**Background**

A regional education authority equips technical schools with mobile robots for lessons in control and programming. Pupils fit their own battery, controller and sensors, so the authority will tender for a bare, driven, tracked chassis. It will be used indoors on dry floors, stored on shelves, and repaired in school workshops. About 1,000 are needed each year.

**Goals**

- Carry 5 kg of equipment.
- Drive at 0.25 m/s or more with that load, forwards and backwards.
- Climb access ramps of 1 in 12.
- Steer, and turn on the spot, on hard floors and short-pile carpet.
- Cross full-width door sills 10 mm high.
- Let pupils fix equipment with M3 screws, without drilling.
- Let a school take up track wear without new parts, and mend local damage to a track cheaply.

**Constraints**

- Size over everything fitted at delivery: at most 400 mm long, 350 mm wide and 80 mm high.
- Mass without equipment: at most 2.2 kg, so that younger pupils can lift it.
- Supply: 12 V DC from the schools' controller, which has two reversible channels of 5 A, each with an adjustable current limit. The drives together are rated at 17 W.
- The supply plugs must not fit the wrong way round.
- Repair with the ordinary hand tools of a school workshop.
- Price: at most 350 euros each, delivered, at the yearly volume.

Battery, controller, main switch and sensors are outside this supply.

---

**What 7.2 kg asks of two tracks**

The mass limit plus the equipment makes 7.2 kg, or 71 N. I assume a rolling resistance of 8 % of the weight. On a 1 in 12 ramp each track must then pull 71 × (0.083 + 0.08) / 2 = 5.8 N.

Turning on the spot is harder, because the tracks scrub sideways. The pull per track is friction × weight × track length / (4 × track spacing), plus 2.8 N of rolling. With a 297 mm ground run, all of it taken as loaded, and 266 mm between track centres, that gives 10.7 N at a friction of 0.4 (hard floor) and 18.6 N at 0.8 (carpet). Turning sizes the drive, and a wide, short chassis helps.

For strength I take the moment on a sill when one wheel or sprocket carries half the weight, 35 N, with 28 N of side scrub.

**Motors back to back set the width**

Each track gets its own gear motor, so steering needs no clutch or differential. A 37 mm spur gear motor is about 70 mm long with its terminals. Two on one line need 140 mm, and 182 mm between the side walls leaves 42 mm for leads. At 200 mm between track centres, only 116 mm would remain inside, and the turning pull on a hard floor would rise to 13 N. The wide layout comes to 311 mm over the tracks.

The output shaft stands 7 mm off the gearbox's centre. With the gearbox turned up, its top would stand 5.5 mm above the beams. Turned level, it would hit the beam's flange. It therefore hangs down, 7.7 mm above the floor. A full-width sill crossed squarely still cannot strike it: it reaches 25.5 mm from the sprocket's axis, and the track round the sprocket reaches 32.8 mm.

**A ladder instead of a tray**

A folded 2 mm aluminium deck of 336 × 186 mm with 35 mm sides would weigh about 450 g. Three crossbars of 30 × 3 mm and two angle beams weigh about 380 g before their screws, so mass hardly decides. But the tray needs large bent blanks, which the price does not favour. I choose the ladder.

The side beams are stock 6063-T6 angle, 35 × 35 × 2 mm. A 35 mm square tube would put a second wall in front of a boss and shaft that reach only 21 mm, and would hide the axle screws. Steel angle of the same size would add 0.47 kg and break the mass limit.

One crossbar may carry all the equipment. With 50 N in the middle of 136 mm between screws, a 3 mm bar sees 38 MPa and sags 0.6 mm. A 2 mm bar would sag 1.9 mm. Four screws on a 16 mm square at each end keep the ladder from racking.

**Sprocket size trades pull for speed**

The motor gives 8.8 mN m at 5,000 rpm. Through 50:1 at 66 % efficiency that is 0.29 N m at 100 rpm. Twenty-one teeth at 8.5 mm pitch give 0.30 m/s and a pin-circle radius of 28.5 mm, so the rated pull is 10.2 N. Twenty-four teeth would be faster but would pull only 8.9 N. The gearbox bears 0.88 N m briefly, or 31 N at the track; carpet turns need 0.53 N m.

The sprocket hangs on the motor shaft. An outboard bearing would need another plate on each side and would have to line up with the bearings already in the gearbox. Without it, 31 N of pull and 35 N of weight combine to 47 N, 30 mm beyond the gearbox boss: 1.4 N m. Turning with a sprocket on a sill adds side scrub of 28 N at the track's edge, which brings the moment to 2.2 N m. A bush for 200 N at 10 mm, which is 2.0 N m, would fall about 10 % short. I order a bronze bush for 250 N at 10 mm, which is 2.5 N m; its price and its fit in the gearbox are to be settled with the maker.

To spare that bush, the three road wheels on each side stand 0.7 mm lower than the sprocket and idler. On a flat floor the track's ends then hang 0.4 mm clear, as long as the equipment sits near the middle. All 5 kg on the rear crossbar puts the centre of gravity over 100 mm behind the middle, past the last road wheel at 63 mm, and the sprockets then carry weight on the flat too.

**Wheels made of plates**

Sprung wheels would ride better, but eight arms with pivots and springs do not suit the price, and school floors are flat. A solid aluminium wheel 53 mm across and 21 mm wide would weigh 125 g, a kilogram for eight. Instead, each wheel is two 2 mm discs held 17 mm apart by brass stand-offs, and the gap guides the track.

A turned stainless hub centres the discs and holds two flanged ball bearings. The axle is a 12 mm hexagon clamped to the beam by one M4 screw. At 2.2 N m the screw pulls about 2.5 kN, so the foot resists 2,500 × 6 mm = 15 N m before it tips. Weight and scrub ask for 2.0 N m. At the idler, which both runs pull with 62 N in reverse, it is 2.9 N m.

**A track that pupils can mend**

A one-piece rubber belt has fewer parts, but one tear scraps it and it cannot be shortened. I use 91 acetal links a side, each on its own stainless pin. The pin goes in from outboard and is punched out from inboard.

The idler slides 5 mm either way in a level slot. That is 20 mm of track, more than two links, so wear is taken up first by sliding and then by removing a link. It is set 2.5 mm back from taut, leaving 5 mm spare. If the links bent freely, a narrow 10 mm sill midway in the shortest wheel gap, 59 mm, would take up about 3.7 mm, and a broad one that fills the gap between two wheels about 6 mm. But each hinge bends back by only 9°, so over a sill the track curves at a radius of at least 8.5 / (2 × sin 4.5°) = 54 mm. With the 28 mm round a wheel that makes 82 mm, so a rise of 10 mm turns the track by 28.6° and takes up 2 × 82 × (0.499 − 0.479) = 3.3 mm. In a gap too short for these bends, the wheels ride up instead. The sprocket teeth reach 2 mm past the pins to hold a slack track.

**Tooling only where the count pays**

- The 182,000 links a year are injection moulded, which asks for draft on the guide horns and side cores for the pin bores. Their pins are cold headed from wire.
- The 16,000 wheel discs are blanked in a progressive die, and only the hub's seat is reamed.
- Crossbars, sprocket discs and socket brackets number 2,000 to 3,000 of each kind. They are laser cut, so they stay flat or have one bend.
- Hubs and axles are turned from bar.
- The beams are sawn and milled, with no tool to pay for.

Motors, bearings, stand-offs, spring pins, sockets and screws are bought.

**Leads out of the tracks' way**

Two leads run from each motor under the rear crossbar to a keyed two-pole socket. It snaps into a small bracket inside the beam, with its mouth forward.

**Building and opening it up**

The frame is squared and tightened first, then the motors go in. Each sprocket is built on its hub, with a spring pin lining up its two rows of teeth, then pushed on the shaft and locked by two grub screws. Axles and finished wheels follow. Each track is pinned up on the bench, wrapped round and closed with one pin. Once the track is open, every wheel comes off by its end screw alone.

**Check against the brief**

- Size: met, 363 × 311 × 66 mm.
- Mass: met on estimate. The budget is 1.8 kg, and the pieces add up to nearer 2.0 kg, against a limit of 2.2 kg; the first chassis is to be weighed.
- Payload of 5 kg: met in the crossbar (38 MPa against a yield point of about 160 MPa) and the axles (2.9 N m against 15 N m). The beam's wall at the idler comes close to its yield point if the chassis turns with that wheel carrying half the weight, so it is to be tested; if it bends, the beams need 3 mm angle. The motor bush is ordered for 2.5 N m, against 2.2 N m if the chassis turns with one sprocket carrying half the weight; the maker has still to confirm it.
- Speed: met, 0.30 m/s at rated load.
- Ramp: met by calculation, 5.8 N against 10.2 N; the rolling resistance is to be tested.
- Turning on the spot: to be tested. A hard floor needs slightly more than the rated pull. Carpet needs nearly twice it, so turns there must be short, or the motor's thermal protector opens. How long it stays closed at 0.53 N m is to be settled with the maker; if a full turn takes longer, the motor needs a slower protector, as a stronger motor would exceed the 17 W.
- Sill: to be tested. By calculation the track's slack covers a narrow sill and a broad one, with 3.3 mm taken up out of 5 mm.
- Supply: met, 2 × 0.7 A × 12 V = 16.8 W, with keyed sockets.
- M3 fixing: met, four spare holes in each crossbar and more in the beams.
- Track wear and single links: met.
- Tools: met. Hexagon keys, spanners and a pin punch do the routine work; a wheel bearing also needs a vice, and a new motor a soldering iron.
- Price: not costed; parts, assembly and delivery must be added up against the 350 euros before release. Stock angle, flat laser-cut parts and unsprung wheels serve it.

Weak spots, of which the overhung sprocket, the slanting sill and the rolling back stay open:

- The overhung sprocket loads the gearbox, most of all with the equipment on the rear crossbar.
- Loose objects taller than 7.7 mm between the tracks, or a sill crossed at an angle, can hit the motors. For such sills the motors need a skid plate, which isn't in the model yet, unless the authority agrees to square crossings only; it has still to be asked.
- There is no brake and the gears do not lock, so the chassis may roll back on a ramp with the power off. It could hit a pupil, so each gear motor is ordered to hold 0.1 N m at its shaft with the power off; the ramp asks for 71 × 0.083 / 2 × 0.0285 = 0.084 N m, even with no rolling resistance. Whether the drag of brushes and gears gives that is to be measured on a sample; if not, the motor needs a no-back clutch, which the model below doesn't have. Until a sample holds, this need is missed. That proof and the maker's word on the bush both hold up the release.
- Each controller channel must be limited to 1.7 A, or a stalled motor can overload its gearbox.

design.py (build123d, millimetres) builds the pieces and their assembly, and ends with product, the parts list, where each made piece names the folder of its shop programs. Part 1 of 2:

FILE: design.py
"""Aluminium tracked tank chassis: a ladder frame on two link tracks, each driven by its own gear motor."""
import math

from build123d import *

# x runs from the idlers (front) to the motors (rear); the left side is at -y. Sizes named _Y count outward from the middle.

SIDES = {"left": -1, "right": 1}
CLEAR_M3, CLEAR_M4 = 3.4, 4.5  # ISO 273 medium
LEAD_IN = 0.3
THREAD_PITCH = {3: 0.5, 4: 0.7}  # M3, M4
DRILL_POINT = 118

# Track
PITCH = 8.5
TEETH = 21
RUN_LINKS = 35  # pitches in each straight run
TRACK_W = 45
KNUCKLE_R = 1.7
RIB_H, RIB_TOP_W = 4.3, 2  # from the pin's axis to the ground; width on the ground
RIB_SLOPE_L, RIB_END_H = 3.5, 2.2  # it falls away at both ends
RIB_NOTCHES, NOTCH_W, NOTCH_DEEP, NOTCH_ANGLE = (11, 20, 29), 1.6, 0.6, 70
HINGE_W = 40  # the rest of the width is the edge tab
LUGS = ((4.2, 8.8), (13.4, 18), (22.8, 27.4), (34.2, 36.2))  # across the link, from its inboard edge
LUG_PLAY, SWING_PLAY = 0.2, 0.25
POCKET_DEEP, POCKET_RIM, POCKET_L, POCKET_ANGLE = 1.2, 0.9, 3.6, 82
TAB_FROM, TAB_L, TAB_CORNER = 1.2, 6, 1
TAB_PLAY = 2 * LUG_PLAY  # where the tab passes the next link's knuckle, so that the lugs take the side force
WINDOW_W = 3.4  # for a sprocket tooth
HORN_H, HORN_L, HORN_TIP_L, HORN_T = 4.5, 3.6, 2, 1.8
HORN_PLAY, HORN_DRAFT, HORN_ROOT_R = 0.5, 4, 0.4
PIN_D, PIN_L, PIN_POINT_D, PIN_POINT_L = 1.5, 39, 0.9, 0.8
PIN_HEAD_D, PIN_HEAD_H, HEAD_SEAT_D, HEAD_SEAT_L, BORE_LEAD_IN = 2, 0.4, 2.1, 0.6, 0.15  # the head stops in a seat, below the knuckle's face
KNURL_D, KNURL_L = 1.62, 2.2  # a diamond knurl, which locks along the pin; its crests reach 1.72, and it enters no lug; drawn at its mean diameter
GRIP_BORE, RUN_BORE = 1.55, 1.7  # in the rib, and in the lugs
RUN_BORE_X = PITCH - (RUN_BORE - PIN_D) / 2  # short by the pin's play in the lugs; its play in the rib adds up to 2.3 to a pulled track, which the idler takes up
TOOTH_ANGLE = 360 / TEETH
PITCH_R = PITCH / 2 / math.sin(math.radians(TOOTH_ANGLE / 2))
CHORD_R = PITCH / 2 / math.tan(math.radians(TOOTH_ANGLE / 2))
LINKS = 2 * RUN_LINKS + TEETH
FIRST_PIN = TEETH // 2  # the lowest roller on the sprocket
RUN_L = RUN_LINKS * PITCH

# Frame
BEAM_L, BEAM_LEG, BEAM_T = 336, 35, 2  # stock angle 35 x 35 x 2
FRAME_W = 186
AXLE_DROP = 20  # from the beam's top to the sprocket and the idler
BAR_W, BAR_T, BAR_CORNER = 30, 3, 1
BAR_X = (BEAM_L - BAR_W) / 2
BOLT_SQUARE, BOLT_INSET = 16, 17  # the four screws of a joint; their middle from the beam's back
SPARE_DX, SPARE_DY = 18, 55
SEAT_X, SEAT_D = 147, 14  # the motor's seat; its screw holes repeat in the middle and at the front, as spare holes
NEAR_AXLE_X, FAR_AXLE_X = 63, 89  # road wheels 1 and 3; each has a spare hole opposite
AXLE_HOLE_D = 6  # takes an axle's spigot
IDLER_TRAVEL = 5  # either way in a level slot of that width: 20 of track in all, more than two links
IDLER_SLACK = 2.5
ROAD_DROP = 0.7  # the three road wheels stand this much lower than the ends, and keep the weight off the gearbox on a floor
BEAM_Y = FRAME_W / 2
FRONT_X = SEAT_X - RUN_L  # the middle of the track's front bend
IDLER_X = FRONT_X + IDLER_SLACK
WHEEL_X = (NEAR_AXLE_X, 0, -FAR_AXLE_X, IDLER_X)
WHEEL_TURN = {"left": (55, 25, 80, 20), "right": (5, 85, 30, 75)}  # where each wheel's first screw stands

# Wheels and sprockets
WHEEL_Y, SPROCKET_Y = 115, 111  # their inboard faces
DISC_T = 2
WHEEL_D, WHEEL_GAP, WHEEL_BOLT_R = 53, 17, 10
WHEEL_WINDOW = (14, 21, 64, 1)  # inner and outer radius, angle, corner radius
SPROCKET_D, SPROCKET_GAP, SPROCKET_BOLT_R = 61, 28, 12  # the teeth reach 2 past the pins, to keep hold of a slack track
SPROCKET_WINDOW = (12.5, 21.5, 64, 1.5)
ROOT_PLAY, FLANK_ANGLE, TIP_R = 0.2, 28, 0.6
INDEX_D, INDEX_R = 3, 19
INDEX_PIN_WALL, INDEX_PIN_SLIT = 0.3, 0.5  # a hollow spring pin in the index holes keeps both rows of teeth in line
SPROCKET_TURN = 90 + 11.5 * TOOTH_ANGLE  # a tooth gap stands at the top
SPACER_AF, SPACER_TAP_L, SPACER_DRILL_L = 5, 7.5, 9  # stock M3 stand-offs
TRACK_OVERHANG = 0.5  # of the track's inboard edge past the sprocket
TRACK_Y = SPROCKET_Y - TRACK_OVERHANG
WHEEL_W, SPROCKET_W = WHEEL_GAP + 2 * DISC_T, SPROCKET_GAP + 2 * DISC_T
ROAD_Z = RIB_H + KNUCKLE_R + WHEEL_D / 2
AXLE_Z = ROAD_Z + ROAD_DROP
WHEEL_Z = (ROAD_Z, ROAD_Z, ROAD_Z, AXLE_Z)
RUN_SAG = AXLE_Z - PITCH_R - RIB_H  # of both runs, from the ends to the road wheels
BEAM_TOP_Z = AXLE_Z + AXLE_DROP

# Flanged ball bearing MF95ZZ, 5 x 9 x 3; its balls and shields are part of the outer ring
BEARING_BORE, BEARING_D, BEARING_W, FLANGE_D, FLANGE_T = 5, 9, 3, 10.2, 0.6
INNER_RING_D, SHIELD_BORE = 6.2, 6.5

# Wheel hub: one bore takes both bearings, and a pilot at each end centres a disc
WHEEL_HUB_D, BEARING_SEAT_D = 13, 8.99  # reamed to 9 M7, a light press fit on the bearings
DISC_BORE, DISC_LEAD_IN, PILOT_D = 11, 0.2, 10.97
SHOULDER_PLAY = 0.1  # to each disc, so that the spacers alone set the gap
WHEEL_HUB_L = WHEEL_W - 2 * FLANGE_T
PILOT_L = DISC_T - FLANGE_T + SHOULDER_PLAY

# Axle
AXLE_AF, SHOULDER_L = 12, 4  # under the axle screw's 2.5 kN, its foot bears 15 N m before it tips
AXLE_SPIGOT_D, AXLE_SPIGOT_L = 5.9, 1.7
JOURNAL_D = 4.984  # 5 f7: the inner rings slide on by hand
END_PLAY = 0.25  # the end screw seats on the journal, and puts no load on the balls
STAND_OFF_L = WHEEL_Y - BEAM_Y
JOURNAL_L = WHEEL_W + END_PLAY
AXLE_L = STAND_OFF_L + JOURNAL_L
AXLE_TAP_L, AXLE_DRILL_L, END_TAP_L, END_DRILL_L = 10, 12, 7.5, 9

# Gear motor, 37 mm class: M3 holes on a 31 mm circle, boss 12 x 6 set 7 off centre, 6 mm D-shaft
GEARBOX_D, GEARBOX_L, GEARBOX_WALL, FACE_T, BACK_T = 37, 29, 0.8, 5.5, 2
MOTOR_BOLT_R, MOTOR_TAP_L = 15.5, 5
BOSS_D, BOSS_L, SHAFT_OFFSET = 12, 6, 7
SHAFT_D, SHAFT_L, SHAFT_FLAT, SHAFT_FLAT_L = 5.98, 15, 5.5, 12
CAN_D, CAN_L, CAN_WALL = 33.5, 36, 1
BAND_T, BAND_L, BAND_SEAM_W, BAND_SEAM_TURN = 1, 34, 0.8, -110
CAP_T, CAP_BOSS_D, CAP_BOSS_L, CAP_NOTCH, SHAFT_SUNK = 1.5, 8, 3, 4, 1.5
TAG_R, TAG_W, TAG_T, TAG_L, TAG_SEAT_D, TAG_TURN = 12, 2.8, 0.5, 3.5, 8, 10
# Its inside: four spur stages of 35:14, 30:12, 30:12 and 32:10 at their pitch circles, magnets and coils
STAGES = ((2.8, 7), (3, 7.5), (3, 7.5), (3, 9.6))  # pitch radius of pinion and wheel
GEAR_AT = ((-3.7, 9.1), (-9, 0), (-2.5, -8.3))
GEAR_W, GEAR_STEP, GEAR_PLAY, GEAR_PIN_D, GEAR_POST_D = 4, 4.5, 0.05, 2, 3.5
ROTOR_SHAFT_D, ROTOR_D, ROTOR_L, ROTOR_FROM, ROTOR_SLOTS, SLOT_W, SLOT_ROOT_R = 3, 23, 18, 6, 5, 3, 5
COIL_D, COIL_END_L, COMMUTATOR_D, COMMUTATOR_L = 19, 3, 7, 6
MAGNET_T, MAGNET_L, MAGNET_ANGLE, BRUSH_W = 3.8, 22, 130, 3
PROTECTOR_W, PROTECTOR_L, PROTECTOR_T = 5, 6, 1  # a PTC chip in series with one brush
MOTOR_Y = BEAM_Y - BEAM_T
MOTOR_Z = AXLE_Z - SHAFT_OFFSET
MOTOR_BOLT_ANGLES = (-90, -30, 30, 90)  # from straight up; the other two holes hang below the beam

# A motor's two leads end in a socket, which snaps into a bracket under two frame nuts, inside the beam
SOCKET_L, SOCKET_W, SOCKET_H, SOCKET_KEY, SOCKET_OUT = 15, 7.4, 4.6, 1.2, 6
SOCKET_PITCH, SOCKET_PIN_D, SOCKET_MOUTH_L, SOCKET_WALL = 3, 1, 8, 0.7
SOCKET_COLLAR, SOCKET_EAR, SOCKET_EAR_L, SOCKET_EAR_H, SOCKET_PLAY = 1, 0.5, 3, 2, 0.1
BRACKET_T, BRACKET_W, BRACKET_H, BRACKET_CORNER = 1.2, 13, 12, 1.5
BRACKET_BACK, BRACKET_REACH, SOCKET_DROP = 14, 34, 7.2  # from the middle of the rear joint; from the beam's flange
BRACKET_Y = BEAM_Y - BOLT_INSET + BOLT_SQUARE / 2
LEAD_D, LEAD_BEND_R, LEAD_GAP, LEAD_DROP = 1.3, 4.5, 2, 5  # they run between the nuts, this far under the crossbar

# Drive hub
HUB_D, HUB_BORE, HUB_BORE_L, HUB_DRILL_D = 12, 6, 15, 5.8
HUB_Y = MOTOR_Y + BOSS_L + 1
HUB_L = SPROCKET_Y + DISC_T + SPROCKET_GAP - HUB_Y
SPIGOT_D, SPIGOT_AF, SPIGOT_L, SPIGOT_PLAY = 7.4, 6, 1.7, 0.2
GRUBS_AT, GRUB_L = (3.5, 8), 4
HUB_TAP_L, HUB_DRILL_L = 9, 11

# Standard fasteners: head diameter, head height, key
CAP_HEADS = {3: (5.5, 3, 2.5), 4: (7, 4, 3)}
BUTTON_HEAD, END_SCREW_L = (5.7, 1.65, 2), 6
WASHER_D, WASHER_BORE, WASHER_T = 9, 4.3, 0.8
WIDE_WASHER_D, WIDE_WASHER_T = 18, 2
END_WASHER_D, END_WASHER_BORE, END_WASHER_T = 6, 3.2, 0.5
NUT_AF, NUT_H = 7, 3.2

BELOW = (Align.CENTER, Align.CENTER, Align.MAX)
ABOVE = (Align.CENTER, Align.CENTER, Align.MIN)
FLIP = Rot(180, 0, 0)


def up(z):
    return Pos(0, 0, z)


def polar(r, angle):
    return r * math.cos(math.radians(angle)), r * math.sin(math.radians(angle))


# ---------------------------------------------------------------- frame

def beam_leg_holes():
    """(x, z, diameter) in the right beam's upright leg, z down from its top."""
    holes = [(x, AXLE_DROP + ROAD_DROP, AXLE_HOLE_D) for x in WHEEL_X[:-1]]
    holes += [(x, AXLE_DROP + ROAD_DROP, CLEAR_M4) for x in (-NEAR_AXLE_X, FAR_AXLE_X)]
    holes.append((SEAT_X, AXLE_DROP, SEAT_D))
    for x in (-SEAT_X, 0, SEAT_X):
        for angle in MOTOR_BOLT_ANGLES:
            rise, along = polar(MOTOR_BOLT_R, angle)
            holes.append((x + along, AXLE_DROP + SHAFT_OFFSET - rise, CLEAR_M3))
    return holes


def beam_flange_holes():
    """(x, y) in the top flange, y from the beam's back."""
    return [(x + i * BOLT_SQUARE / 2, BOLT_INSET + j * BOLT_SQUARE / 2) for x in (-BAR_X, 0, BAR_X) for i in (-1, 1) for j in (-1, 1)]


def make_right_side_beam():
    with BuildPart() as beam:
        with BuildSketch(Plane.YZ):
            Rectangle(BEAM_LEG, BEAM_T, align=Align.MIN)
            Rectangle(BEAM_T, BEAM_LEG, align=Align.MIN)
        extrude(amount=BEAM_L / 2, both=True)
        with BuildSketch():
            with Locations(*beam_flange_holes()):
                Circle(CLEAR_M4 / 2)
        extrude(amount=BEAM_T, mode=Mode.SUBTRACT)
        with BuildSketch(Plane.XZ):
            for x, z, d in beam_leg_holes():
                with Locations((x, z)):
                    Circle(d / 2)
            with Locations((IDLER_X, AXLE_DROP)):
                SlotCenterToCenter(2 * IDLER_TRAVEL, AXLE_HOLE_D)
        extrude(amount=-BEAM_T, mode=Mode.SUBTRACT)
    return beam.part


def make_left_side_beam():
    right = make_right_side_beam()
    with BuildPart() as beam:
        mirror(right, about=Plane.YZ)
    return beam.part


def make_crossbar():
    with BuildPart() as bar:
        with BuildSketch():
            RectangleRounded(BAR_W, FRAME_W, BAR_CORNER)
            with GridLocations(0, FRAME_W - 2 * BOLT_INSET, 1, 2):
                with GridLocations(BOLT_SQUARE, BOLT_SQUARE, 2, 2):
                    Circle(CLEAR_M4 / 2, mode=Mode.SUBTRACT)
            with GridLocations(SPARE_DX, SPARE_DY, 2, 2):  # for the user's equipment
                Circle(CLEAR_M3 / 2, mode=Mode.SUBTRACT)
        extrude(amount=BAR_T)
    return bar.part


def make_socket_bracket():
    """A bent strip: x runs forward, z down from the beam's flange."""
    with BuildPart() as bracket:
        with BuildSketch(Plane.XZ) as side:
            inside = BRACKET_REACH - BRACKET_T
            Polygon((-BRACKET_BACK, 0), (BRACKET_REACH, 0), (BRACKET_REACH, BRACKET_H), (inside, BRACKET_H), (inside, BRACKET_T), (-BRACKET_BACK, BRACKET_T), align=None)
            fillet(side.vertices().sort_by_distance((inside, BRACKET_T))[0], BRACKET_T)
            fillet(side.vertices().sort_by_distance((BRACKET_REACH, 0))[0], 2 * BRACKET_T)
        extrude(amount=BRACKET_W / 2, both=True)
        fillet(bracket.edges().filter_by(Axis.Z).group_by(Axis.X)[0] + bracket.edges().filter_by(Axis.X).group_by(Axis.Z)[-1], BRACKET_CORNER)
        with GridLocations(BOLT_SQUARE, 0, 2, 1):
            Hole(CLEAR_M4 / 2)
        with BuildSketch(Plane.YZ.offset(BRACKET_REACH)):  # the socket's panel cut-out
            with Locations((0, SOCKET_DROP)):
                Rectangle(SOCKET_W + 2 * SOCKET_PLAY, SOCKET_H + 2 * SOCKET_PLAY)
        extrude(amount=-BRACKET_T, mode=Mode.SUBTRACT)
    return bracket.part


# ---------------------------------------------------------------- wheels and sprockets

def curved_windows(inner, outer, angle, corner):
    """Three windows, midway between the three screws."""
    with BuildSketch() as window:
        Circle(outer)
        Circle(inner, mode=Mode.SUBTRACT)
        Polygon((0, 0), polar(2 * outer, -angle / 2), polar(2 * outer, angle / 2), align=None, mode=Mode.INTERSECT)
        fillet(window.vertices(), corner)
    with BuildSketch() as windows:
        for turn in (60, 180, 300):
            add(window.sketch, rotation=turn)
    return windows.sketch


def make_wheel_disc():
    windows = curved_windows(*WHEEL_WINDOW)
    with BuildPart() as disc:
        with BuildSketch():
            Circle(WHEEL_D / 2)
            add(windows, mode=Mode.SUBTRACT)
            Circle(DISC_BORE / 2, mode=Mode.SUBTRACT)
            with PolarLocations(WHEEL_BOLT_R, 3):
                Circle(CLEAR_M3 / 2, mode=Mode.SUBTRACT)
        extrude(amount=DISC_T)
        chamfer(disc.edges().group_by(Axis.Z)[0].filter_by(lambda e: e.is_closed and abs(e.radius - DISC_BORE / 2) < 0.01), DISC_LEAD_IN)
    return disc.part


def sprocket_plate():
    """Teeth, windows and screw holes, which both sprocket discs share. A tooth, a screw and the index hole lie on +x."""
    windows = curved_windows(*SPROCKET_WINDOW)
    root_r = KNUCKLE_R + ROOT_PLAY
    back, side = polar(root_r, 90 + FLANK_ANGLE)
    out, spread = polar(PITCH / 2, FLANK_ANGLE)
    with BuildSketch() as gap:
        Circle(root_r)
        Polygon((back, -side), (back + out, -side - spread), (back + out, side + spread), (back, side), align=None)
    with BuildSketch() as plate:
        Circle(SPROCKET_D / 2)
        with PolarLocations(PITCH_R, TEETH, start_angle=TOOTH_ANGLE / 2):
            add(gap.sketch, mode=Mode.SUBTRACT)
        fillet([v for v in plate.vertices() if abs(math.hypot(v.X, v.Y) - SPROCKET_D / 2) < 0.01 and abs(v.Y) > 0.01], TIP_R)
        add(windows, mode=Mode.SUBTRACT)
        with PolarLocations(SPROCKET_BOLT_R, 3):
            Circle(CLEAR_M3 / 2, mode=Mode.SUBTRACT)
        with Locations((INDEX_R, 0)):
            Circle(INDEX_D / 2, mode=Mode.SUBTRACT)
    return plate.sketch


def make_outer_sprocket_disc():
    plate = sprocket_plate()
    with BuildPart() as disc:
        with BuildSketch():
            add(plate)
        extrude(amount=DISC_T)
        with BuildSketch():  # two flats take the hub's torque
            Circle((SPIGOT_D + SPIGOT_PLAY) / 2)
            Rectangle(SPIGOT_AF + SPIGOT_PLAY, HUB_D, mode=Mode.INTERSECT)
        extrude(amount=DISC_T, mode=Mode.SUBTRACT)
    return disc.part


def make_inner_sprocket_disc():
    plate = sprocket_plate()
    with BuildPart() as disc:
        with BuildSketch():
            add(plate)
            Circle((HUB_D + SPIGOT_PLAY) / 2, mode=Mode.SUBTRACT)  # centres on the hub
        extrude(amount=DISC_T)
    return disc.part


def drilled_hole(d, deep, core_d, core_deep):
    """What a blind hole takes out below z = 0: its lead-in, d as far as it is tapped or reamed, then the drill's core and point."""
    point = core_d / 2 / math.tan(math.radians(DRILL_POINT / 2))
    with BuildPart() as hole:
        with BuildSketch(Plane.XZ):
            Polygon((0, 0), (0, -core_deep - point), (core_d / 2, -core_deep), (core_d / 2, -deep), (d / 2, -deep), (d / 2, -LEAD_IN), (d / 2 + LEAD_IN, 0), align=None)
        revolve(axis=Axis.Z)
    return hole.part


def tapped_hole(d, deep, core_deep):
    return drilled_hole(d, deep, d - THREAD_PITCH[d], core_deep)


def make_wheel_axle():
    """A spigot that stands in the beam, a hexagon stand-off, which a spanner holds, and the journal for both bearings."""
    foot_hole, end_hole = tapped_hole(4, AXLE_TAP_L, AXLE_DRILL_L), tapped_hole(3, END_TAP_L, END_DRILL_L)
    with BuildPart() as axle:
        with BuildSketch():
            RegularPolygon(AXLE_AF / 2, 6, major_radius=False)
        extrude(amount=STAND_OFF_L - SHOULDER_L)
        Cylinder(AXLE_SPIGOT_D / 2, AXLE_SPIGOT_L, align=BELOW)
        Cylinder(INNER_RING_D / 2, STAND_OFF_L, align=ABOVE)  # bears on the inner ring only
        Cylinder(JOURNAL_D / 2, AXLE_L, align=ABOVE)
        chamfer([axle.edges().sort_by(Axis.Z)[end] for end in (0, -1)], LEAD_IN)
        with Locations(up(-AXLE_SPIGOT_L) * FLIP):
            add(foot_hole, mode=Mode.SUBTRACT)
        with Locations(up(AXLE_L)):
            add(end_hole, mode=Mode.SUBTRACT)
    return axle.part


def make_wheel_hub():
    """Its bore is the seat of two MF95ZZ bearings, whose flanges stop on its ends."""
    with BuildPart() as hub:
        Cylinder(PILOT_D / 2, WHEEL_HUB_L, align=ABOVE)
        Hole(BEARING_SEAT_D / 2)
        chamfer(hub.edges().filter_by(GeomType.CIRCLE), LEAD_IN)
        with BuildSketch(Plane.XY.offset(PILOT_L)):
            Circle(WHEEL_HUB_D / 2)
            Circle(PILOT_D / 2, mode=Mode.SUBTRACT)
        extrude(amount=WHEEL_HUB_L - 2 * PILOT_L)
    return hub.part


def make_drive_hub():
    bore, end_hole = drilled_hole(HUB_BORE, HUB_BORE_L, HUB_DRILL_D, HUB_BORE_L + 1), tapped_hole(4, HUB_TAP_L, HUB_DRILL_L)
    with BuildPart() as hub:
        Cylinder(HUB_D / 2, HUB_L, align=ABOVE)
        chamfer(hub.edges().filter_by(GeomType.CIRCLE), LEAD_IN)
        Cylinder(SPIGOT_D / 2, HUB_L + SPIGOT_L, align=ABOVE)
        chamfer(hub.edges().sort_by(Axis.Z)[-1], LEAD_IN)
        with BuildSketch(Plane.XY.offset(HUB_L)):  # two flats drive the outer disc
            with GridLocations(SPIGOT_AF + SPIGOT_D, 0, 2, 1):
                Rectangle(SPIGOT_D, SPIGOT_D)
        extrude(amount=SPIGOT_L, mode=Mode.SUBTRACT)
        with Locations(FLIP):  # for the motor's 6 mm D-shaft
            add(bore, mode=Mode.SUBTRACT)
        with Locations(up(HUB_L + SPIGOT_L)):
            add(end_hole, mode=Mode.SUBTRACT)
        with BuildSketch(Plane.YZ):  # two M3 grub screws bear on the shaft's flat
            with Locations(*[(0, z) for z in GRUBS_AT]):
                Circle(3 / 2)
        extrude(amount=HUB_D, mode=Mode.SUBTRACT)
    return hub.part


# ---------------------------------------------------------------- track

def make_left_track_link():
    """x runs from the pin under the rib to the next pin, y outboard from the inboard edge, z toward the ground."""
    r = KNUCKLE_R
    lanes = [TRACK_OVERHANG + DISC_T / 2 + k * (SPROCKET_GAP + DISC_T) for k in (0, 1)]
    middle = WHEEL_Y + DISC_T + WHEEL_GAP / 2 - TRACK_Y
    with BuildPart() as link:
        # the rib, which is also the roller that the teeth push on
        with BuildSketch(Plane.XZ):
            with BuildLine():
                ThreePointArc((-r, 0), (0, -r), (r, 0))
                Polyline((r, 0), (RIB_TOP_W / 2, RIB_H), (-RIB_TOP_W / 2, RIB_H), (-r, 0))
            make_face()
        extrude(amount=-HINGE_W)
        with BuildSketch(Plane.YZ):
            Polygon((0, RIB_END_H), (RIB_SLOPE_L, RIB_H), (0, RIB_H), align=None)
            Polygon((HINGE_W, RIB_END_H), (HINGE_W, RIB_H), (HINGE_W - RIB_SLOPE_L, RIB_H), align=None)
            with Locations(*[(y, RIB_H) for y in RIB_NOTCHES]):
                Trapezoid(NOTCH_W, NOTCH_DEEP, NOTCH_ANGLE, rotation=180, align=(Align.CENTER, Align.MIN))
        extrude(amount=r, both=True, mode=Mode.SUBTRACT)
        # the plate that the wheels run on, with the sprocket window and the edge tab
        plate_l, plate_from = PITCH - r - SWING_PLAY, lanes[0] + WINDOW_W / 2
        with BuildSketch() as plate:
            with Locations((0, plate_from)):
                Rectangle(plate_l, HINGE_W - plate_from, align=Align.MIN)
            with Locations((0, lanes[1])):
                Rectangle(PITCH, WINDOW_W, align=(Align.MIN, Align.CENTER), mode=Mode.SUBTRACT)
            with Locations((TAB_FROM, HINGE_W)):
                Rectangle(TAB_L, TRACK_W - HINGE_W, align=Align.MIN)
            chamfer(plate.vertices().group_by(Axis.Y)[-1], TAB_CORNER)
            with Locations((plate_l, HINGE_W)):
                Rectangle(TAB_L, TAB_PLAY, align=Align.MIN, mode=Mode.SUBTRACT)
        extrude(amount=-r)
        # the lugs of the next hinge, the three wide ones each with a pocket, and the gaps for the lugs of the link before
        for y0, y1 in LUGS:
            with BuildSketch(Plane.XZ.offset(-y0)):
                with Locations((PITCH, 0)):
                    Circle(r)
                    Rectangle(PITCH - r - SWING_PLAY, 2 * r, align=(Align.MAX, Align.CENTER))
            extrude(amount=y0 - y1)
            with Locations((0, (y0 + y1) / 2, r + SWING_PLAY)):
                Box(2 * (r + SWING_PLAY), y1 - y0 + 2 * LUG_PLAY, PITCH, align=BELOW, mode=Mode.SUBTRACT)
        with BuildSketch(Plane.XY.offset(r)):
            for y0, y1 in LUGS[:-1]:
                with Locations((r + SWING_PLAY + POCKET_RIM, (y0 + y1) / 2)):
                    Trapezoid(y1 - y0 - 2 * POCKET_RIM, POCKET_L, POCKET_ANGLE, rotation=-90, align=(Align.CENTER, Align.MIN))
        extrude(amount=-POCKET_DEEP, mode=Mode.SUBTRACT)
        # two guide horns run between the wheel discs
        for s in (-1, 1):
            y = middle + s * (WHEEL_GAP / 2 - HORN_PLAY - HORN_T / 2)
            with BuildSketch(Plane.XY.offset(-r)):
                with Locations((PITCH / 2, y)):
                    Rectangle(HORN_L, HORN_T)
            with BuildSketch(Plane.XY.offset(-r - HORN_H)):
                with Locations((PITCH / 2, y)):
                    Rectangle(HORN_TIP_L, HORN_T - 2 * HORN_H * math.tan(math.radians(HORN_DRAFT)))
            loft()
            fillet(link.edges(Select.LAST).filter_by(lambda e: abs(e.center().Z + r) < 0.01 and abs(e.center().Y - y) < HORN_T and abs(e.center().X - PITCH / 2) < HORN_L / 2 + 0.1), HORN_ROOT_R)
        # the bores of both pins
        with BuildSketch(Plane.XZ):
            Circle(GRIP_BORE / 2)
            with Locations((RUN_BORE_X, 0)):
                Circle(RUN_BORE / 2)
        extrude(amount=-HINGE_W, mode=Mode.SUBTRACT)
        # the seat of the pin's head, and the bore's lead-in
        with Locations(Plane.XZ.offset(-HINGE_W)):
            Cylinder(HEAD_SEAT_D / 2, HEAD_SEAT_L, align=ABOVE, mode=Mode.SUBTRACT)
            with Locations((0, 0, HEAD_SEAT_L)):
                Cone(GRIP_BORE / 2 + BORE_LEAD_IN, GRIP_BORE / 2, BORE_LEAD_IN, align=ABOVE, mode=Mode.SUBTRACT)
    return link.part


def make_right_track_link():
    """The mirror image: on both sides the rib leads on the ground, so both tracks grip alike."""
    left = make_left_track_link()
    with BuildPart() as link:
        mirror(left, about=Plane.XZ)
    return link.part


def pin_profile():
    """(r, z) from under the head: the knurl, which grips the link's outboard knuckle, its lead-in, the shank and its point."""
    tip = PIN_L - PIN_HEAD_H
    return [(0, -PIN_HEAD_H), (PIN_HEAD_D / 2, -PIN_HEAD_H), (PIN_HEAD_D / 2, 0), (KNURL_D / 2, 0), (KNURL_D / 2, KNURL_L),
            (PIN_D / 2, KNURL_L + LEAD_IN), (PIN_D / 2, tip - PIN_POINT_L), (PIN_POINT_D / 2, tip), (0, tip)]


def make_track_pin():
    with BuildPart() as pin:
        with BuildSketch(Plane.XZ):
            Polygon(*pin_profile(), align=None)
        revolve(axis=Axis.Z)
    return pin.part


def track_point(u):
    """(x, z) of the hinge line u pitches on from the sprocket's top: round the sprocket, forward on the ground, round the idler, and back."""
    half, u = divmod(u % LINKS, LINKS / 2)
    x, z = polar(PITCH_R, 90 - u * TOOTH_ANGLE) if u < TEETH / 2 else ((TEETH / 2 - u) * PITCH, -PITCH_R)
    x, z = (FRONT_X - x, AXLE_Z - z) if half else (SEAT_X + x, AXLE_Z + z)
    sag = min((SEAT_X - x) / (SEAT_X - NEAR_AXLE_X), (x - FRONT_X) / (-FAR_AXLE_X - FRONT_X), 1)
    return x, z - RUN_SAG * max(sag, 0)


def link_places(s):
    """The links of side s. The first sits at the bottom of the sprocket, and the next ones go up round it."""
    for k in range(LINKS):
        (x0, z0), (x1, z1) = (track_point(FIRST_PIN - i) for i in (k, k + 1))
        along = Vector(x1 - x0, 0, z1 - z0).normalized()
        yield Plane((x0, s * TRACK_Y, z0), along, along.cross(Vector(0, -1, 0))).location


def link_turn(u):
    """How far the link from u to u + 1 has turned, the way the sprocket does."""
    (x0, z0), (x1, z1) = track_point(u), track_point(u + 1)
    return math.degrees(math.atan2(z0 - z1, x1 - x0))


def hinge_bend(u):
    """The angle between the two links at the hinge u."""
    return (link_turn(u) - link_turn(u - 1) + 180) % 360 - 180


# ---------------------------------------------------------------- gear motor (bought): origin in the middle of its face, +x toward the shaft

def stage_z(k):
    """The outboard face of gear stage k; the last stage lies behind the gearbox's face."""
    return -FACE_T - 0.2 - (len(STAGES) - 1 - k) * GEAR_STEP


def make_gearbox():
    room = GEARBOX_L - FACE_T - BACK_T
    with BuildPart() as box:
        Cylinder(GEARBOX_D / 2, GEARBOX_L, align=BELOW)
        chamfer(box.edges().filter_by(GeomType.CIRCLE), 0.5)
        with Locations((0, 0, -FACE_T)):
            Cylinder(GEARBOX_D / 2 - GEARBOX_WALL, room, align=BELOW, mode=Mode.SUBTRACT)
        for k, at in enumerate(GEAR_AT):  # a shouldered pin for each cluster gear
            with Locations((*at, -FACE_T)):
                Cylinder(GEAR_POST_D / 2, room, align=BELOW)
            with Locations((*at, stage_z(k + 1) + 2 * GEAR_PLAY)):
                Cylinder(GEAR_POST_D / 2, GEAR_STEP + GEAR_W + 4 * GEAR_PLAY, align=BELOW, mode=Mode.SUBTRACT)
                Cylinder(GEAR_PIN_D / 2, GEAR_STEP + GEAR_W + 4 * GEAR_PLAY, align=BELOW)
        with Locations((SHAFT_OFFSET, 0)):
            Cylinder(BOSS_D / 2, BOSS_L, align=ABOVE)
            Cylinder(SHAFT_D / 2 + GEAR_PLAY / 2, 2 * BOSS_L, mode=Mode.SUBTRACT)
        with PolarLocations(MOTOR_BOLT_R, 6, start_angle=30):
            Cylinder(3 / 2, MOTOR_TAP_L, align=BELOW, mode=Mode.SUBTRACT)
        with Locations((0, 0, -GEARBOX_L)):
            Cylinder(CAP_BOSS_D / 2, BACK_T, align=ABOVE, mode=Mode.SUBTRACT)
    return box.part


def cluster_gear(k):
    """The wheel of stage k with the pinion of the next."""
    with BuildPart() as gear:
        with Locations((0, 0, stage_z(k))):
            Cylinder(STAGES[k][1] - GEAR_PLAY, GEAR_W, align=BELOW)
            Cylinder(STAGES[k + 1][0] - GEAR_PLAY, GEAR_STEP, align=ABOVE)
        Hole((GEAR_PIN_D + GEAR_PLAY) / 2)
    return gear.part


def make_first_gear():
    return cluster_gear(0)


def make_second_gear():
    return cluster_gear(1)


def make_third_gear():
    return cluster_gear(2)


def make_output_shaft():
    with BuildPart() as shaft:
        with Locations((0, 0, stage_z(3))):
            Cylinder(STAGES[3][1] - GEAR_PLAY, GEAR_W, align=BELOW)
            Cylinder(SHAFT_D / 2, BOSS_L + SHAFT_L - stage_z(3), align=ABOVE)
        chamfer(shaft.edges().sort_by(Axis.Z)[-1], LEAD_IN)
        with Locations((0, 0, BOSS_L + 2 * GEAR_PLAY)):  # its retaining ring
            Cylinder(SHAFT_D / 2 + 1.5, 0.6, align=ABOVE)
        with Locations((SHAFT_FLAT - SHAFT_D / 2, 0, BOSS_L + SHAFT_L)):
            Box(SHAFT_D, SHAFT_D, SHAFT_FLAT_L, align=(Align.MIN, Align.CENTER, Align.MAX), mode=Mode.SUBTRACT)
    return shaft.part


# The motor's parts have their origin on the back of the gearbox, and +x toward a terminal.

def make_motor_can():
    with BuildPart() as can:
        Cylinder(CAN_D / 2, CAN_L, align=BELOW)
        fillet(can.edges().sort_by(Axis.Z)[-1], CAN_WALL)
        with Locations((0, 0, -CAN_WALL)):
            Cylinder(CAN_D / 2 - CAN_WALL, CAN_L, align=BELOW, mode=Mode.SUBTRACT)
        Cylinder(CAP_BOSS_D / 2, BACK_T, align=ABOVE)
        Hole((ROTOR_SHAFT_D + GEAR_PLAY) / 2)
    return can.part


def make_flux_ring():
    """Rolled from strip, with an open seam."""
    with BuildPart() as band:
        with BuildSketch():
            Circle(CAN_D / 2 + BAND_T)
            Circle(CAN_D / 2, mode=Mode.SUBTRACT)
            with PolarLocations(CAN_D / 2, 1, start_angle=BAND_SEAM_TURN):
                Rectangle(4 * BAND_T, BAND_SEAM_W, mode=Mode.SUBTRACT)
        extrude(amount=BAND_L)
    return band.part


def make_stator_magnet():
    outer = CAN_D / 2 - CAN_WALL
    with BuildPart() as magnet:
        with BuildSketch(Plane.XY.offset((MAGNET_L - ROTOR_L) / 2 - ROTOR_FROM)):
            Circle(outer)
            Circle(outer - MAGNET_T, mode=Mode.SUBTRACT)
            Polygon((0, 0), polar(3 * outer, -MAGNET_ANGLE / 2), polar(3 * outer, MAGNET_ANGLE / 2), align=None, mode=Mode.INTERSECT)
        extrude(amount=-MAGNET_L)
    return magnet.part


def rotor_slots(to_r):
    with BuildSketch() as slots:
        with PolarLocations(SLOT_ROOT_R, ROTOR_SLOTS):
            Rectangle(to_r - SLOT_ROOT_R, SLOT_W, align=(Align.MIN, Align.CENTER))
    return slots.sketch


def make_armature():
    """Shaft, pinion and slotted laminations."""
    slots, pinion_z = rotor_slots(ROTOR_D), GEARBOX_L + stage_z(0)
    with BuildPart() as armature:
        with BuildSketch(Plane.XY.offset(-ROTOR_FROM)):
            Circle(ROTOR_D / 2)
            add(slots, mode=Mode.SUBTRACT)
        extrude(amount=-ROTOR_L)
        with Locations((0, 0, pinion_z)):
            Cylinder(STAGES[0][0] - GEAR_PLAY, GEAR_W, align=BELOW)
            Cylinder(ROTOR_SHAFT_D / 2, pinion_z + CAN_L + CAP_T + CAP_BOSS_L - SHAFT_SUNK, align=BELOW)
        for z in (-CAN_WALL - 2 * GEAR_PLAY, -CAN_L + 1 + 2 * GEAR_PLAY):  # thrust collars
            with Locations((0, 0, z)):
                Cylinder(ROTOR_SHAFT_D / 2 + 1, 1, align=BELOW)
    return armature.part


def make_winding():
    """The coils in the slots, their ends, and the commutator."""
    slots = rotor_slots(COIL_D / 2 - 0.5)
    with BuildPart() as winding:
        with BuildSketch(Plane.XY.offset(-ROTOR_FROM)):
            add(slots)
        extrude(amount=-ROTOR_L)
        with Locations((0, 0, COIL_END_L - ROTOR_FROM), (0, 0, -ROTOR_FROM - ROTOR_L)):
            Cylinder(COIL_D / 2, COIL_END_L, align=BELOW)
        with Locations((0, 0, -ROTOR_FROM - ROTOR_L - COIL_END_L)):
            Cylinder(COMMUTATOR_D / 2, COMMUTATOR_L, align=BELOW)
        Hole(ROTOR_SHAFT_D / 2)
    return winding.part


def make_end_cap():
    with BuildPart() as cap:
        with Locations((0, 0, -CAN_L)):
            Cylinder(CAN_D / 2, CAP_T, align=BELOW)
            Cylinder(CAP_BOSS_D / 2, CAP_T + CAP_BOSS_L, align=BELOW)
        fillet(cap.edges().sort_by(Axis.Z)[0], 1)
        with BuildSketch(Plane.XY.offset(-CAN_L)):
            Circle((ROTOR_SHAFT_D + GEAR_PLAY) / 2)
            with PolarLocations(TAG_R, 2):
                Circle(TAG_SEAT_D / 2)
            with PolarLocations(CAN_D / 2, 2, start_angle=35):  # where the can is staked over it
                Rectangle(2 * CAN_WALL, CAP_NOTCH)
        extrude(amount=-CAP_T - CAP_BOSS_L, mode=Mode.SUBTRACT)
    return cap.part


def make_brush_holder():
    with BuildPart() as holder:
        with Locations((TAG_R, 0, -CAN_L - CAP_T - 0.5)):
            Cylinder(TAG_SEAT_D / 2, CAP_T + 0.5, align=ABOVE)
            Box(TAG_W, TAG_T, CAP_T + 0.5, align=ABOVE, mode=Mode.SUBTRACT)
    return holder.part


def make_brush_and_terminal():
    """Carbon, spring arm and solder tag."""
    z, tip = -ROTOR_FROM - ROTOR_L - COIL_END_L - COMMUTATOR_L / 2, -CAN_L - CAP_T - TAG_L
    with BuildPart() as brush:
        with BuildSketch(Plane.XZ):
            Polygon((COMMUTATOR_D / 2 + 1, z + 1), (COMMUTATOR_D / 2 + 1, z - 1), (TAG_R - TAG_W / 2, z - 1), (TAG_R - TAG_W / 2, tip), (TAG_R + TAG_W / 2, tip), (TAG_R + TAG_W / 2, z + 1), align=None)
            with Locations((TAG_R, tip + TAG_W / 2)):
                Circle(LEAD_D / 2, mode=Mode.SUBTRACT)
        extrude(amount=TAG_T / 2, both=True)
        with Locations((COMMUTATOR_D / 2 + 0.02, 0, z)):
            Box(BRUSH_W, BRUSH_W, BRUSH_W, align=(Align.MIN, Align.CENTER, Align.CENTER))
    return brush.part


def make_thermal_protector():
    """It lies on the arm of one brush, inside the can."""
    with BuildPart() as chip:
        with Locations((TAG_R + TAG_W / 2, TAG_T / 2, 1 - CAN_L)):
            Box(PROTECTOR_W, PROTECTOR_T, PROTECTOR_L, align=(Align.MAX, Align.MIN, Align.MIN))
    return chip.part


def make_supply_socket():
    """The origin is on the panel's front, and the mouth looks along +x; two cut corners key it. Its latch is left out"""
    with BuildPart() as socket:
        with BuildSketch(Plane.YZ.offset(SOCKET_OUT)):
            Rectangle(SOCKET_W, SOCKET_H)
        extrude(amount=-SOCKET_L)
        with BuildSketch(Plane.YZ.offset(-BRACKET_T)):  # the collar behind the panel
            Rectangle(SOCKET_W + 2 * SOCKET_COLLAR, SOCKET_H + 2 * SOCKET_COLLAR)
        extrude(amount=-SOCKET_COLLAR)
        with BuildSketch():  # the ears that snap out in front of it
            Polygon((0, SOCKET_W / 2), (SOCKET_EAR_L, SOCKET_W / 2), (0, SOCKET_W / 2 + SOCKET_EAR), align=None)
            mirror(about=Plane.XZ)
        extrude(amount=SOCKET_EAR_H / 2, both=True)
        with BuildSketch(Plane.YZ.offset(SOCKET_OUT)) as mouth:
            Rectangle(SOCKET_W - 2 * SOCKET_WALL, SOCKET_H - 2 * SOCKET_WALL)
            chamfer(mouth.vertices().group_by(Axis.X)[0], SOCKET_KEY)
            with GridLocations(SOCKET_PITCH, 0, 2, 1):
                Circle(SOCKET_PIN_D / 2, mode=Mode.SUBTRACT)
        extrude(amount=-SOCKET_MOUTH_L, mode=Mode.SUBTRACT)
    return socket.part


# ---------------------------------------------------------------- standard parts

def ring(outside, bore, height):
    with BuildPart() as part:
        with BuildSketch():
            Circle(outside / 2)
            Circle(bore / 2, mode=Mode.SUBTRACT)
        extrude(amount=height)
    return part.part


def hexagon_spacer(length):
    hole = tapped_hole(3, SPACER_TAP_L, SPACER_DRILL_L)
    with BuildPart() as spacer:
        with BuildSketch():
            RegularPolygon(SPACER_AF / 2, 6, major_radius=False)
        extrude(amount=length)
        with Locations(FLIP, up(length)):
            add(hole, mode=Mode.SUBTRACT)
    return spacer.part


def make_wheel_spacer():
    return hexagon_spacer(WHEEL_GAP)


def make_sprocket_spacer():
    return hexagon_spacer(SPROCKET_GAP)


def make_index_pin():
    """ISO 13337 3 x 32, as fitted."""
    with BuildPart() as pin:
        Cylinder(INDEX_D / 2, SPROCKET_W, align=ABOVE)
        chamfer(pin.edges().filter_by(GeomType.CIRCLE), INDEX_PIN_WALL / 2)
        Hole(INDEX_D / 2 - INDEX_PIN_WALL)
        Box(INDEX_D, INDEX_PIN_SLIT, SPROCKET_W, align=(Align.MIN, Align.CENTER, Align.MIN), mode=Mode.SUBTRACT)
    return pin.part


def make_bearing_outer_ring():
    with BuildPart() as outer:
        Cylinder(BEARING_D / 2, BEARING_W, align=ABOVE)
        chamfer(outer.edges().sort_by(Axis.Z)[-1], 0.15)
        Cylinder(FLANGE_D / 2, FLANGE_T, align=ABOVE)
        Cylinder(SHIELD_BORE / 2, BEARING_W, align=ABOVE, mode=Mode.SUBTRACT)
    return outer.part


def make_bearing_inner_ring():
    return ring(INNER_RING_D, BEARING_BORE, BEARING_W)


def make_washer():
    """ISO 7089 M4."""
    return ring(WASHER_D, WASHER_BORE, WASHER_T)


def make_end_washer():
    """ISO 7092 M3: it covers a bearing's inner ring, and clears its shield."""
    return ring(END_WASHER_D, END_WASHER_BORE, END_WASHER_T)


def make_wide_washer():
    return ring(WIDE_WASHER_D, WASHER_BORE, WIDE_WASHER_T)


def cap_screw(d, length):
    """ISO 4762."""
    head_d, head_h, key = CAP_HEADS[d]
    with BuildPart() as screw:
        Cylinder(head_d / 2, head_h, align=ABOVE)
        chamfer(screw.edges().sort_by(Axis.Z)[-1], 0.1 * d)
        Cylinder(d / 2, length, align=BELOW)
        chamfer(screw.edges().sort_by(Axis.Z)[0], 0.12 * d)
        with BuildSketch(Plane.XY.offset(head_h)):
            RegularPolygon(key / 2, 6, major_radius=False)
        extrude(amount=-0.55 * head_h, mode=Mode.SUBTRACT)
    return screw.part


def make_end_screw():
    """ISO 7380 M3 x 6."""
    head_d, head_h, key = BUTTON_HEAD
    crown, rim = (0.6 * key, head_h), (head_d / 2, 0.15 * head_h)
    with BuildPart() as screw:
        with BuildSketch(Plane.XZ):
            with BuildLine():
                Polyline(crown, (0, head_h), (0, 0), (head_d / 2, 0), rim)
                RadiusArc(rim, crown, -0.6 * head_d)
            make_face()
        revolve(axis=Axis.Z)
        Cylinder(3 / 2, END_SCREW_L, align=BELOW)
        chamfer(screw.edges().sort_by(Axis.Z)[0], 0.12 * 3)
        with BuildSketch(Plane.XY.offset(head_h)):
            RegularPolygon(key / 2, 6, major_radius=False)
        extrude(amount=-0.6 * head_h, mode=Mode.SUBTRACT)
    return screw.part


def make_grub_screw():
    """ISO 4026 M3 x 4."""
    with BuildPart() as screw:
        Cylinder(3 / 2, GRUB_L, align=BELOW)
        chamfer(screw.edges().sort_by(Axis.Z)[0], 0.36)
        with BuildSketch():
            RegularPolygon(1.5 / 2, 6, major_radius=False)
        extrude(amount=-1.5, mode=Mode.SUBTRACT)
    return screw.part


def make_frame_nut():
    """ISO 4032 M4."""
    with BuildPart() as nut:
        Cylinder(NUT_AF / math.sqrt(3) + 0.05, NUT_H, align=ABOVE)
        chamfer(nut.edges().filter_by(GeomType.CIRCLE), 0.5)
        with BuildSketch():
            RegularPolygon(NUT_AF / 2, 6, major_radius=False)
            Circle(4 / 2, mode=Mode.SUBTRACT)
        extrude(amount=NUT_H, mode=Mode.INTERSECT)
    return nut.part


# ---------------------------------------------------------------- places

def outward(s, x, y, turn=0, z=AXLE_Z):
    """On side s, with z pointing outboard and x turned up from the rear by turn."""
    along, rise = polar(1, turn)
    return Plane((x, s * y, z), (along, 0, rise), (0, s, 0)).location


def bolt_circle(place, r):
    return [place * Rot(0, 0, turn) * Pos(r, 0) for turn in (0, 120, 240)]

if __name__ == "__main__":
    sides = SIDES.values()
    beams = [Location((0, s * BEAM_Y, BEAM_TOP_Z), (180, 0, 90 - 90 * s)) for s in sides]
    bolts = [beam * Pos(x, y) * FLIP for beam in beams for x, y in beam_flange_holes()]
    gearboxes = [outward(s, SEAT_X, MOTOR_Y, 90, MOTOR_Z) for s in sides]
    motors = [outward(s, SEAT_X, MOTOR_Y - GEARBOX_L, 90 - TAG_TURN, MOTOR_Z) for s in sides]
    poles = [motor * Rot(0, 0, turn) for motor in motors for turn in (0, 180)]
    brackets = [Location((BAR_X, s * BRACKET_Y, BEAM_TOP_Z - BEAM_T), (0, 180, 0)) for s in sides]
    sockets = [bracket * Pos(BRACKET_REACH, 0, SOCKET_DROP) for bracket in brackets]
    on_bracket = [bolt.position.X > BAR_X - BOLT_SQUARE and abs(bolt.position.Y) > BEAM_Y - BOLT_INSET for bolt in bolts]
    hubs = [outward(s, SEAT_X, HUB_Y, SPROCKET_TURN) for s in sides]
    sprockets = [outward(s, SEAT_X, SPROCKET_Y, SPROCKET_TURN) for s in sides]
    axles = [outward(s, x, BEAM_Y, 0, z) for s in sides for x, z in zip(WHEEL_X, WHEEL_Z)]
    wheels = [outward(s, x, WHEEL_Y, turn, z) for side, s in SIDES.items() for x, z, turn in zip(WHEEL_X, WHEEL_Z, WHEEL_TURN[side])]
    discs = [place for wheel in wheels for place in (wheel * up(DISC_T) * FLIP, wheel * up(DISC_T + WHEEL_GAP))]
    bearings = [face * up(DISC_T) * FLIP for face in discs]
    links = {s: list(link_places(s)) for s in sides}

    left_beam, right_beam, bar, bracket = make_left_side_beam(), make_right_side_beam(), make_crossbar(), make_socket_bracket()
    left_link, right_link, pin = make_left_track_link(), make_right_track_link(), make_track_pin()
    outer_disc, inner_disc, hub, index_pin = make_outer_sprocket_disc(), make_inner_sprocket_disc(), make_drive_hub(), make_index_pin()
    disc, wheel_hub, axle, spacer, long_spacer = make_wheel_disc(), make_wheel_hub(), make_wheel_axle(), make_wheel_spacer(), make_sprocket_spacer()
    gearbox, shaft, gears = make_gearbox(), make_output_shaft(), [make_first_gear(), make_second_gear(), make_third_gear()]
    can, band, magnet, cap = make_motor_can(), make_flux_ring(), make_stator_magnet(), make_end_cap()
    armature, winding, holder, brush = make_armature(), make_winding(), make_brush_holder(), make_brush_and_terminal()
    protector, socket = make_thermal_protector(), make_supply_socket()
    outer_ring, inner_ring = make_bearing_outer_ring(), make_bearing_inner_ring()
    m4x8, m4x10, m3x8, m3x6 = cap_screw(4, 8), cap_screw(4, 10), cap_screw(3, 8), cap_screw(3, 6)
    end_screw, grub, nut = make_end_screw(), make_grub_screw(), make_frame_nut()
    washer, wide_washer, end_washer = make_washer(), make_wide_washer(), make_end_washer()

    assembly = Compound(children=[
        beams[0] * left_beam,  # Left side beam-1
        beams[1] * right_beam,  # Right side beam-1
        *[Pos(x, 0, BEAM_TOP_Z) * bar for x in (-BAR_X, 0, BAR_X)],  # Crossbar
        *[place * up(BAR_T) * m4x10 for place in bolts],  # Frame screw, thread lock
        *[place * up(-BEAM_T - BRACKET_T * more - NUT_H) * nut for place, more in zip(bolts, on_bracket)],  # Frame nut
        *[place * bracket for place in brackets],  # Socket bracket
        *[place * gearbox for place in gearboxes],  # Gearbox
        *[place * Pos(*GEAR_AT[0]) * gears[0] for place in gearboxes],  # First gear
        *[place * Pos(*GEAR_AT[1]) * gears[1] for place in gearboxes],  # Second gear
        *[place * Pos(*GEAR_AT[2]) * gears[2] for place in gearboxes],  # Third gear
        *[outward(s, SEAT_X, MOTOR_Y, SPROCKET_TURN) * shaft for s in sides],  # Output shaft
        *[place * can for place in motors],  # Motor can
        *[place * up(-CAN_L) * band for place in motors],  # Flux ring
        *[place * magnet for place in poles],  # Stator magnet
        *[place * armature for place in motors],  # Armature
        *[place * winding for place in motors],  # Winding
        *[place * cap for place in motors],  # End cap
        *[place * holder for place in poles],  # Brush holder
        *[place * brush for place in poles],  # Brush and terminal
        *[place * protector for place in motors],  # Thermal protector
        *[place * socket for place in sockets],  # Supply socket
        *[place * Pos(*polar(MOTOR_BOLT_R, a), BEAM_T) * m3x6 for place in gearboxes for a in MOTOR_BOLT_ANGLES],  # Motor screw, thread lock
        *[place * hub for place in hubs],  # Drive hub
        *[place * Pos(SHAFT_FLAT - SHAFT_D / 2 + GRUB_L, 0, z) * Rot(0, 90, 0) * grub for place in hubs for z in GRUBS_AT],  # Grub screw, thread lock
        *[place * inner_disc for place in sprockets],  # Inner sprocket disc
        *[place * up(DISC_T + SPROCKET_GAP) * outer_disc for place in sprockets],  # Outer sprocket disc
        *[place * Pos(INDEX_R, 0) * index_pin for place in sprockets],  # Index pin
        *[place * up(DISC_T) * long_spacer for sprocket in sprockets for place in bolt_circle(sprocket, SPROCKET_BOLT_R)],  # Sprocket spacer
        *[place * end * m3x8 for sprocket in sprockets for end in (FLIP, up(SPROCKET_W)) for place in bolt_circle(sprocket, SPROCKET_BOLT_R)],  # Sprocket screw, thread lock
        *[place * up(HUB_L + DISC_T) * washer for place in hubs],  # Hub washer
        *[place * up(HUB_L + DISC_T + WASHER_T) * m4x8 for place in hubs],  # Hub screw, thread lock
        *[place * axle for place in axles],  # Wheel axle
        *[place * up(-BEAM_T - WIDE_WASHER_T) * wide_washer for place in axles[1::2]],  # Wide washer
        *[place * up(-BEAM_T - WASHER_T) * washer for place in axles[::2]],  # Axle washer
        *[place * up(-BEAM_T - (WASHER_T, WIDE_WASHER_T)[k % 2]) * FLIP * m4x10 for k, place in enumerate(axles)],  # Axle screw, thread lock
        *[place * disc for place in discs],  # Wheel disc
        *[place * up(FLANGE_T) * wheel_hub for place in wheels],  # Wheel hub
        *[place * outer_ring for place in bearings],  # Bearing outer ring
        *[place * inner_ring for place in bearings],  # Bearing inner ring
        *[place * up(DISC_T) * spacer for wheel in wheels for place in bolt_circle(wheel, WHEEL_BOLT_R)],  # Wheel spacer
        *[place * up(DISC_T) * m3x8 for face in discs for place in bolt_circle(face, WHEEL_BOLT_R)],  # Wheel screw, thread lock
        *[place * up(AXLE_L) * end_washer for place in axles],  # End washer
        *[place * up(AXLE_L + END_WASHER_T) * end_screw for place in axles],  # End screw, thread lock
        *[place * left_link for place in links[-1]],  # Left track link
        *[place * right_link for place in links[1]],  # Right track link
        *[place * Rot(-s * 90, 0, 0) * up(HEAD_SEAT_L - HINGE_W) * pin for s in sides for place in links[s]],  # Track pin
    ])

    def named(piece, k, count=1):
        """The copies of a piece that belong to side, wheel or disc number k."""
        return [f"{piece}-{k * count + i + 1}" for i in range(count)]

    def heading(place, way):
        return list((place * Pos(*way)).position - place.position)

    def put(copies, way=None, travel=30):
        return {"put": copies, "from": way, "travel": travel} if way else {"put": copies}

    def hinge(name, place, on="frame", moves=None, sense=1):
        return {"name": name, "type": "hinge", "on": on, "moves": moves or name, "at": list(place.position), "axis": [0, sense, 0]}

    MOTOR_PARTS = {"Gearbox": 1, "First gear": 1, "Second gear": 1, "Third gear": 1, "Output shaft": 1, "Motor can": 1, "Flux ring": 1,
                   "Stator magnet": 2, "Armature": 1, "Winding": 1, "End cap": 1, "Brush holder": 2, "Brush and terminal": 2, "Thermal protector": 1}
    BEND_BACK, BEND_IN = 9, 55  # what the hinge between two links allows
    SWING_IN = 45  # of the link that closes a track
    bodies, joints, joins, couples, loops, drives, cables = {"frame": ["Left side beam-1"]}, [], [], [], [], [], []
    free_wheels, track_hinges = [], {}
    order = [put(["Crossbar-2"]), put(["Left side beam-1", "Right side beam-1"], [0, 0, -1]), put(["Crossbar-1", "Crossbar-3"], [0, 0, 1]),
             put(named("Frame screw, thread lock", 0, len(bolts)), [0, 0, 1]), put(named("Socket bracket", 0, 2), [0, 0, -1], 10),
             put(named("Frame nut", 0, len(bolts)), [0, 0, -1], 10)]
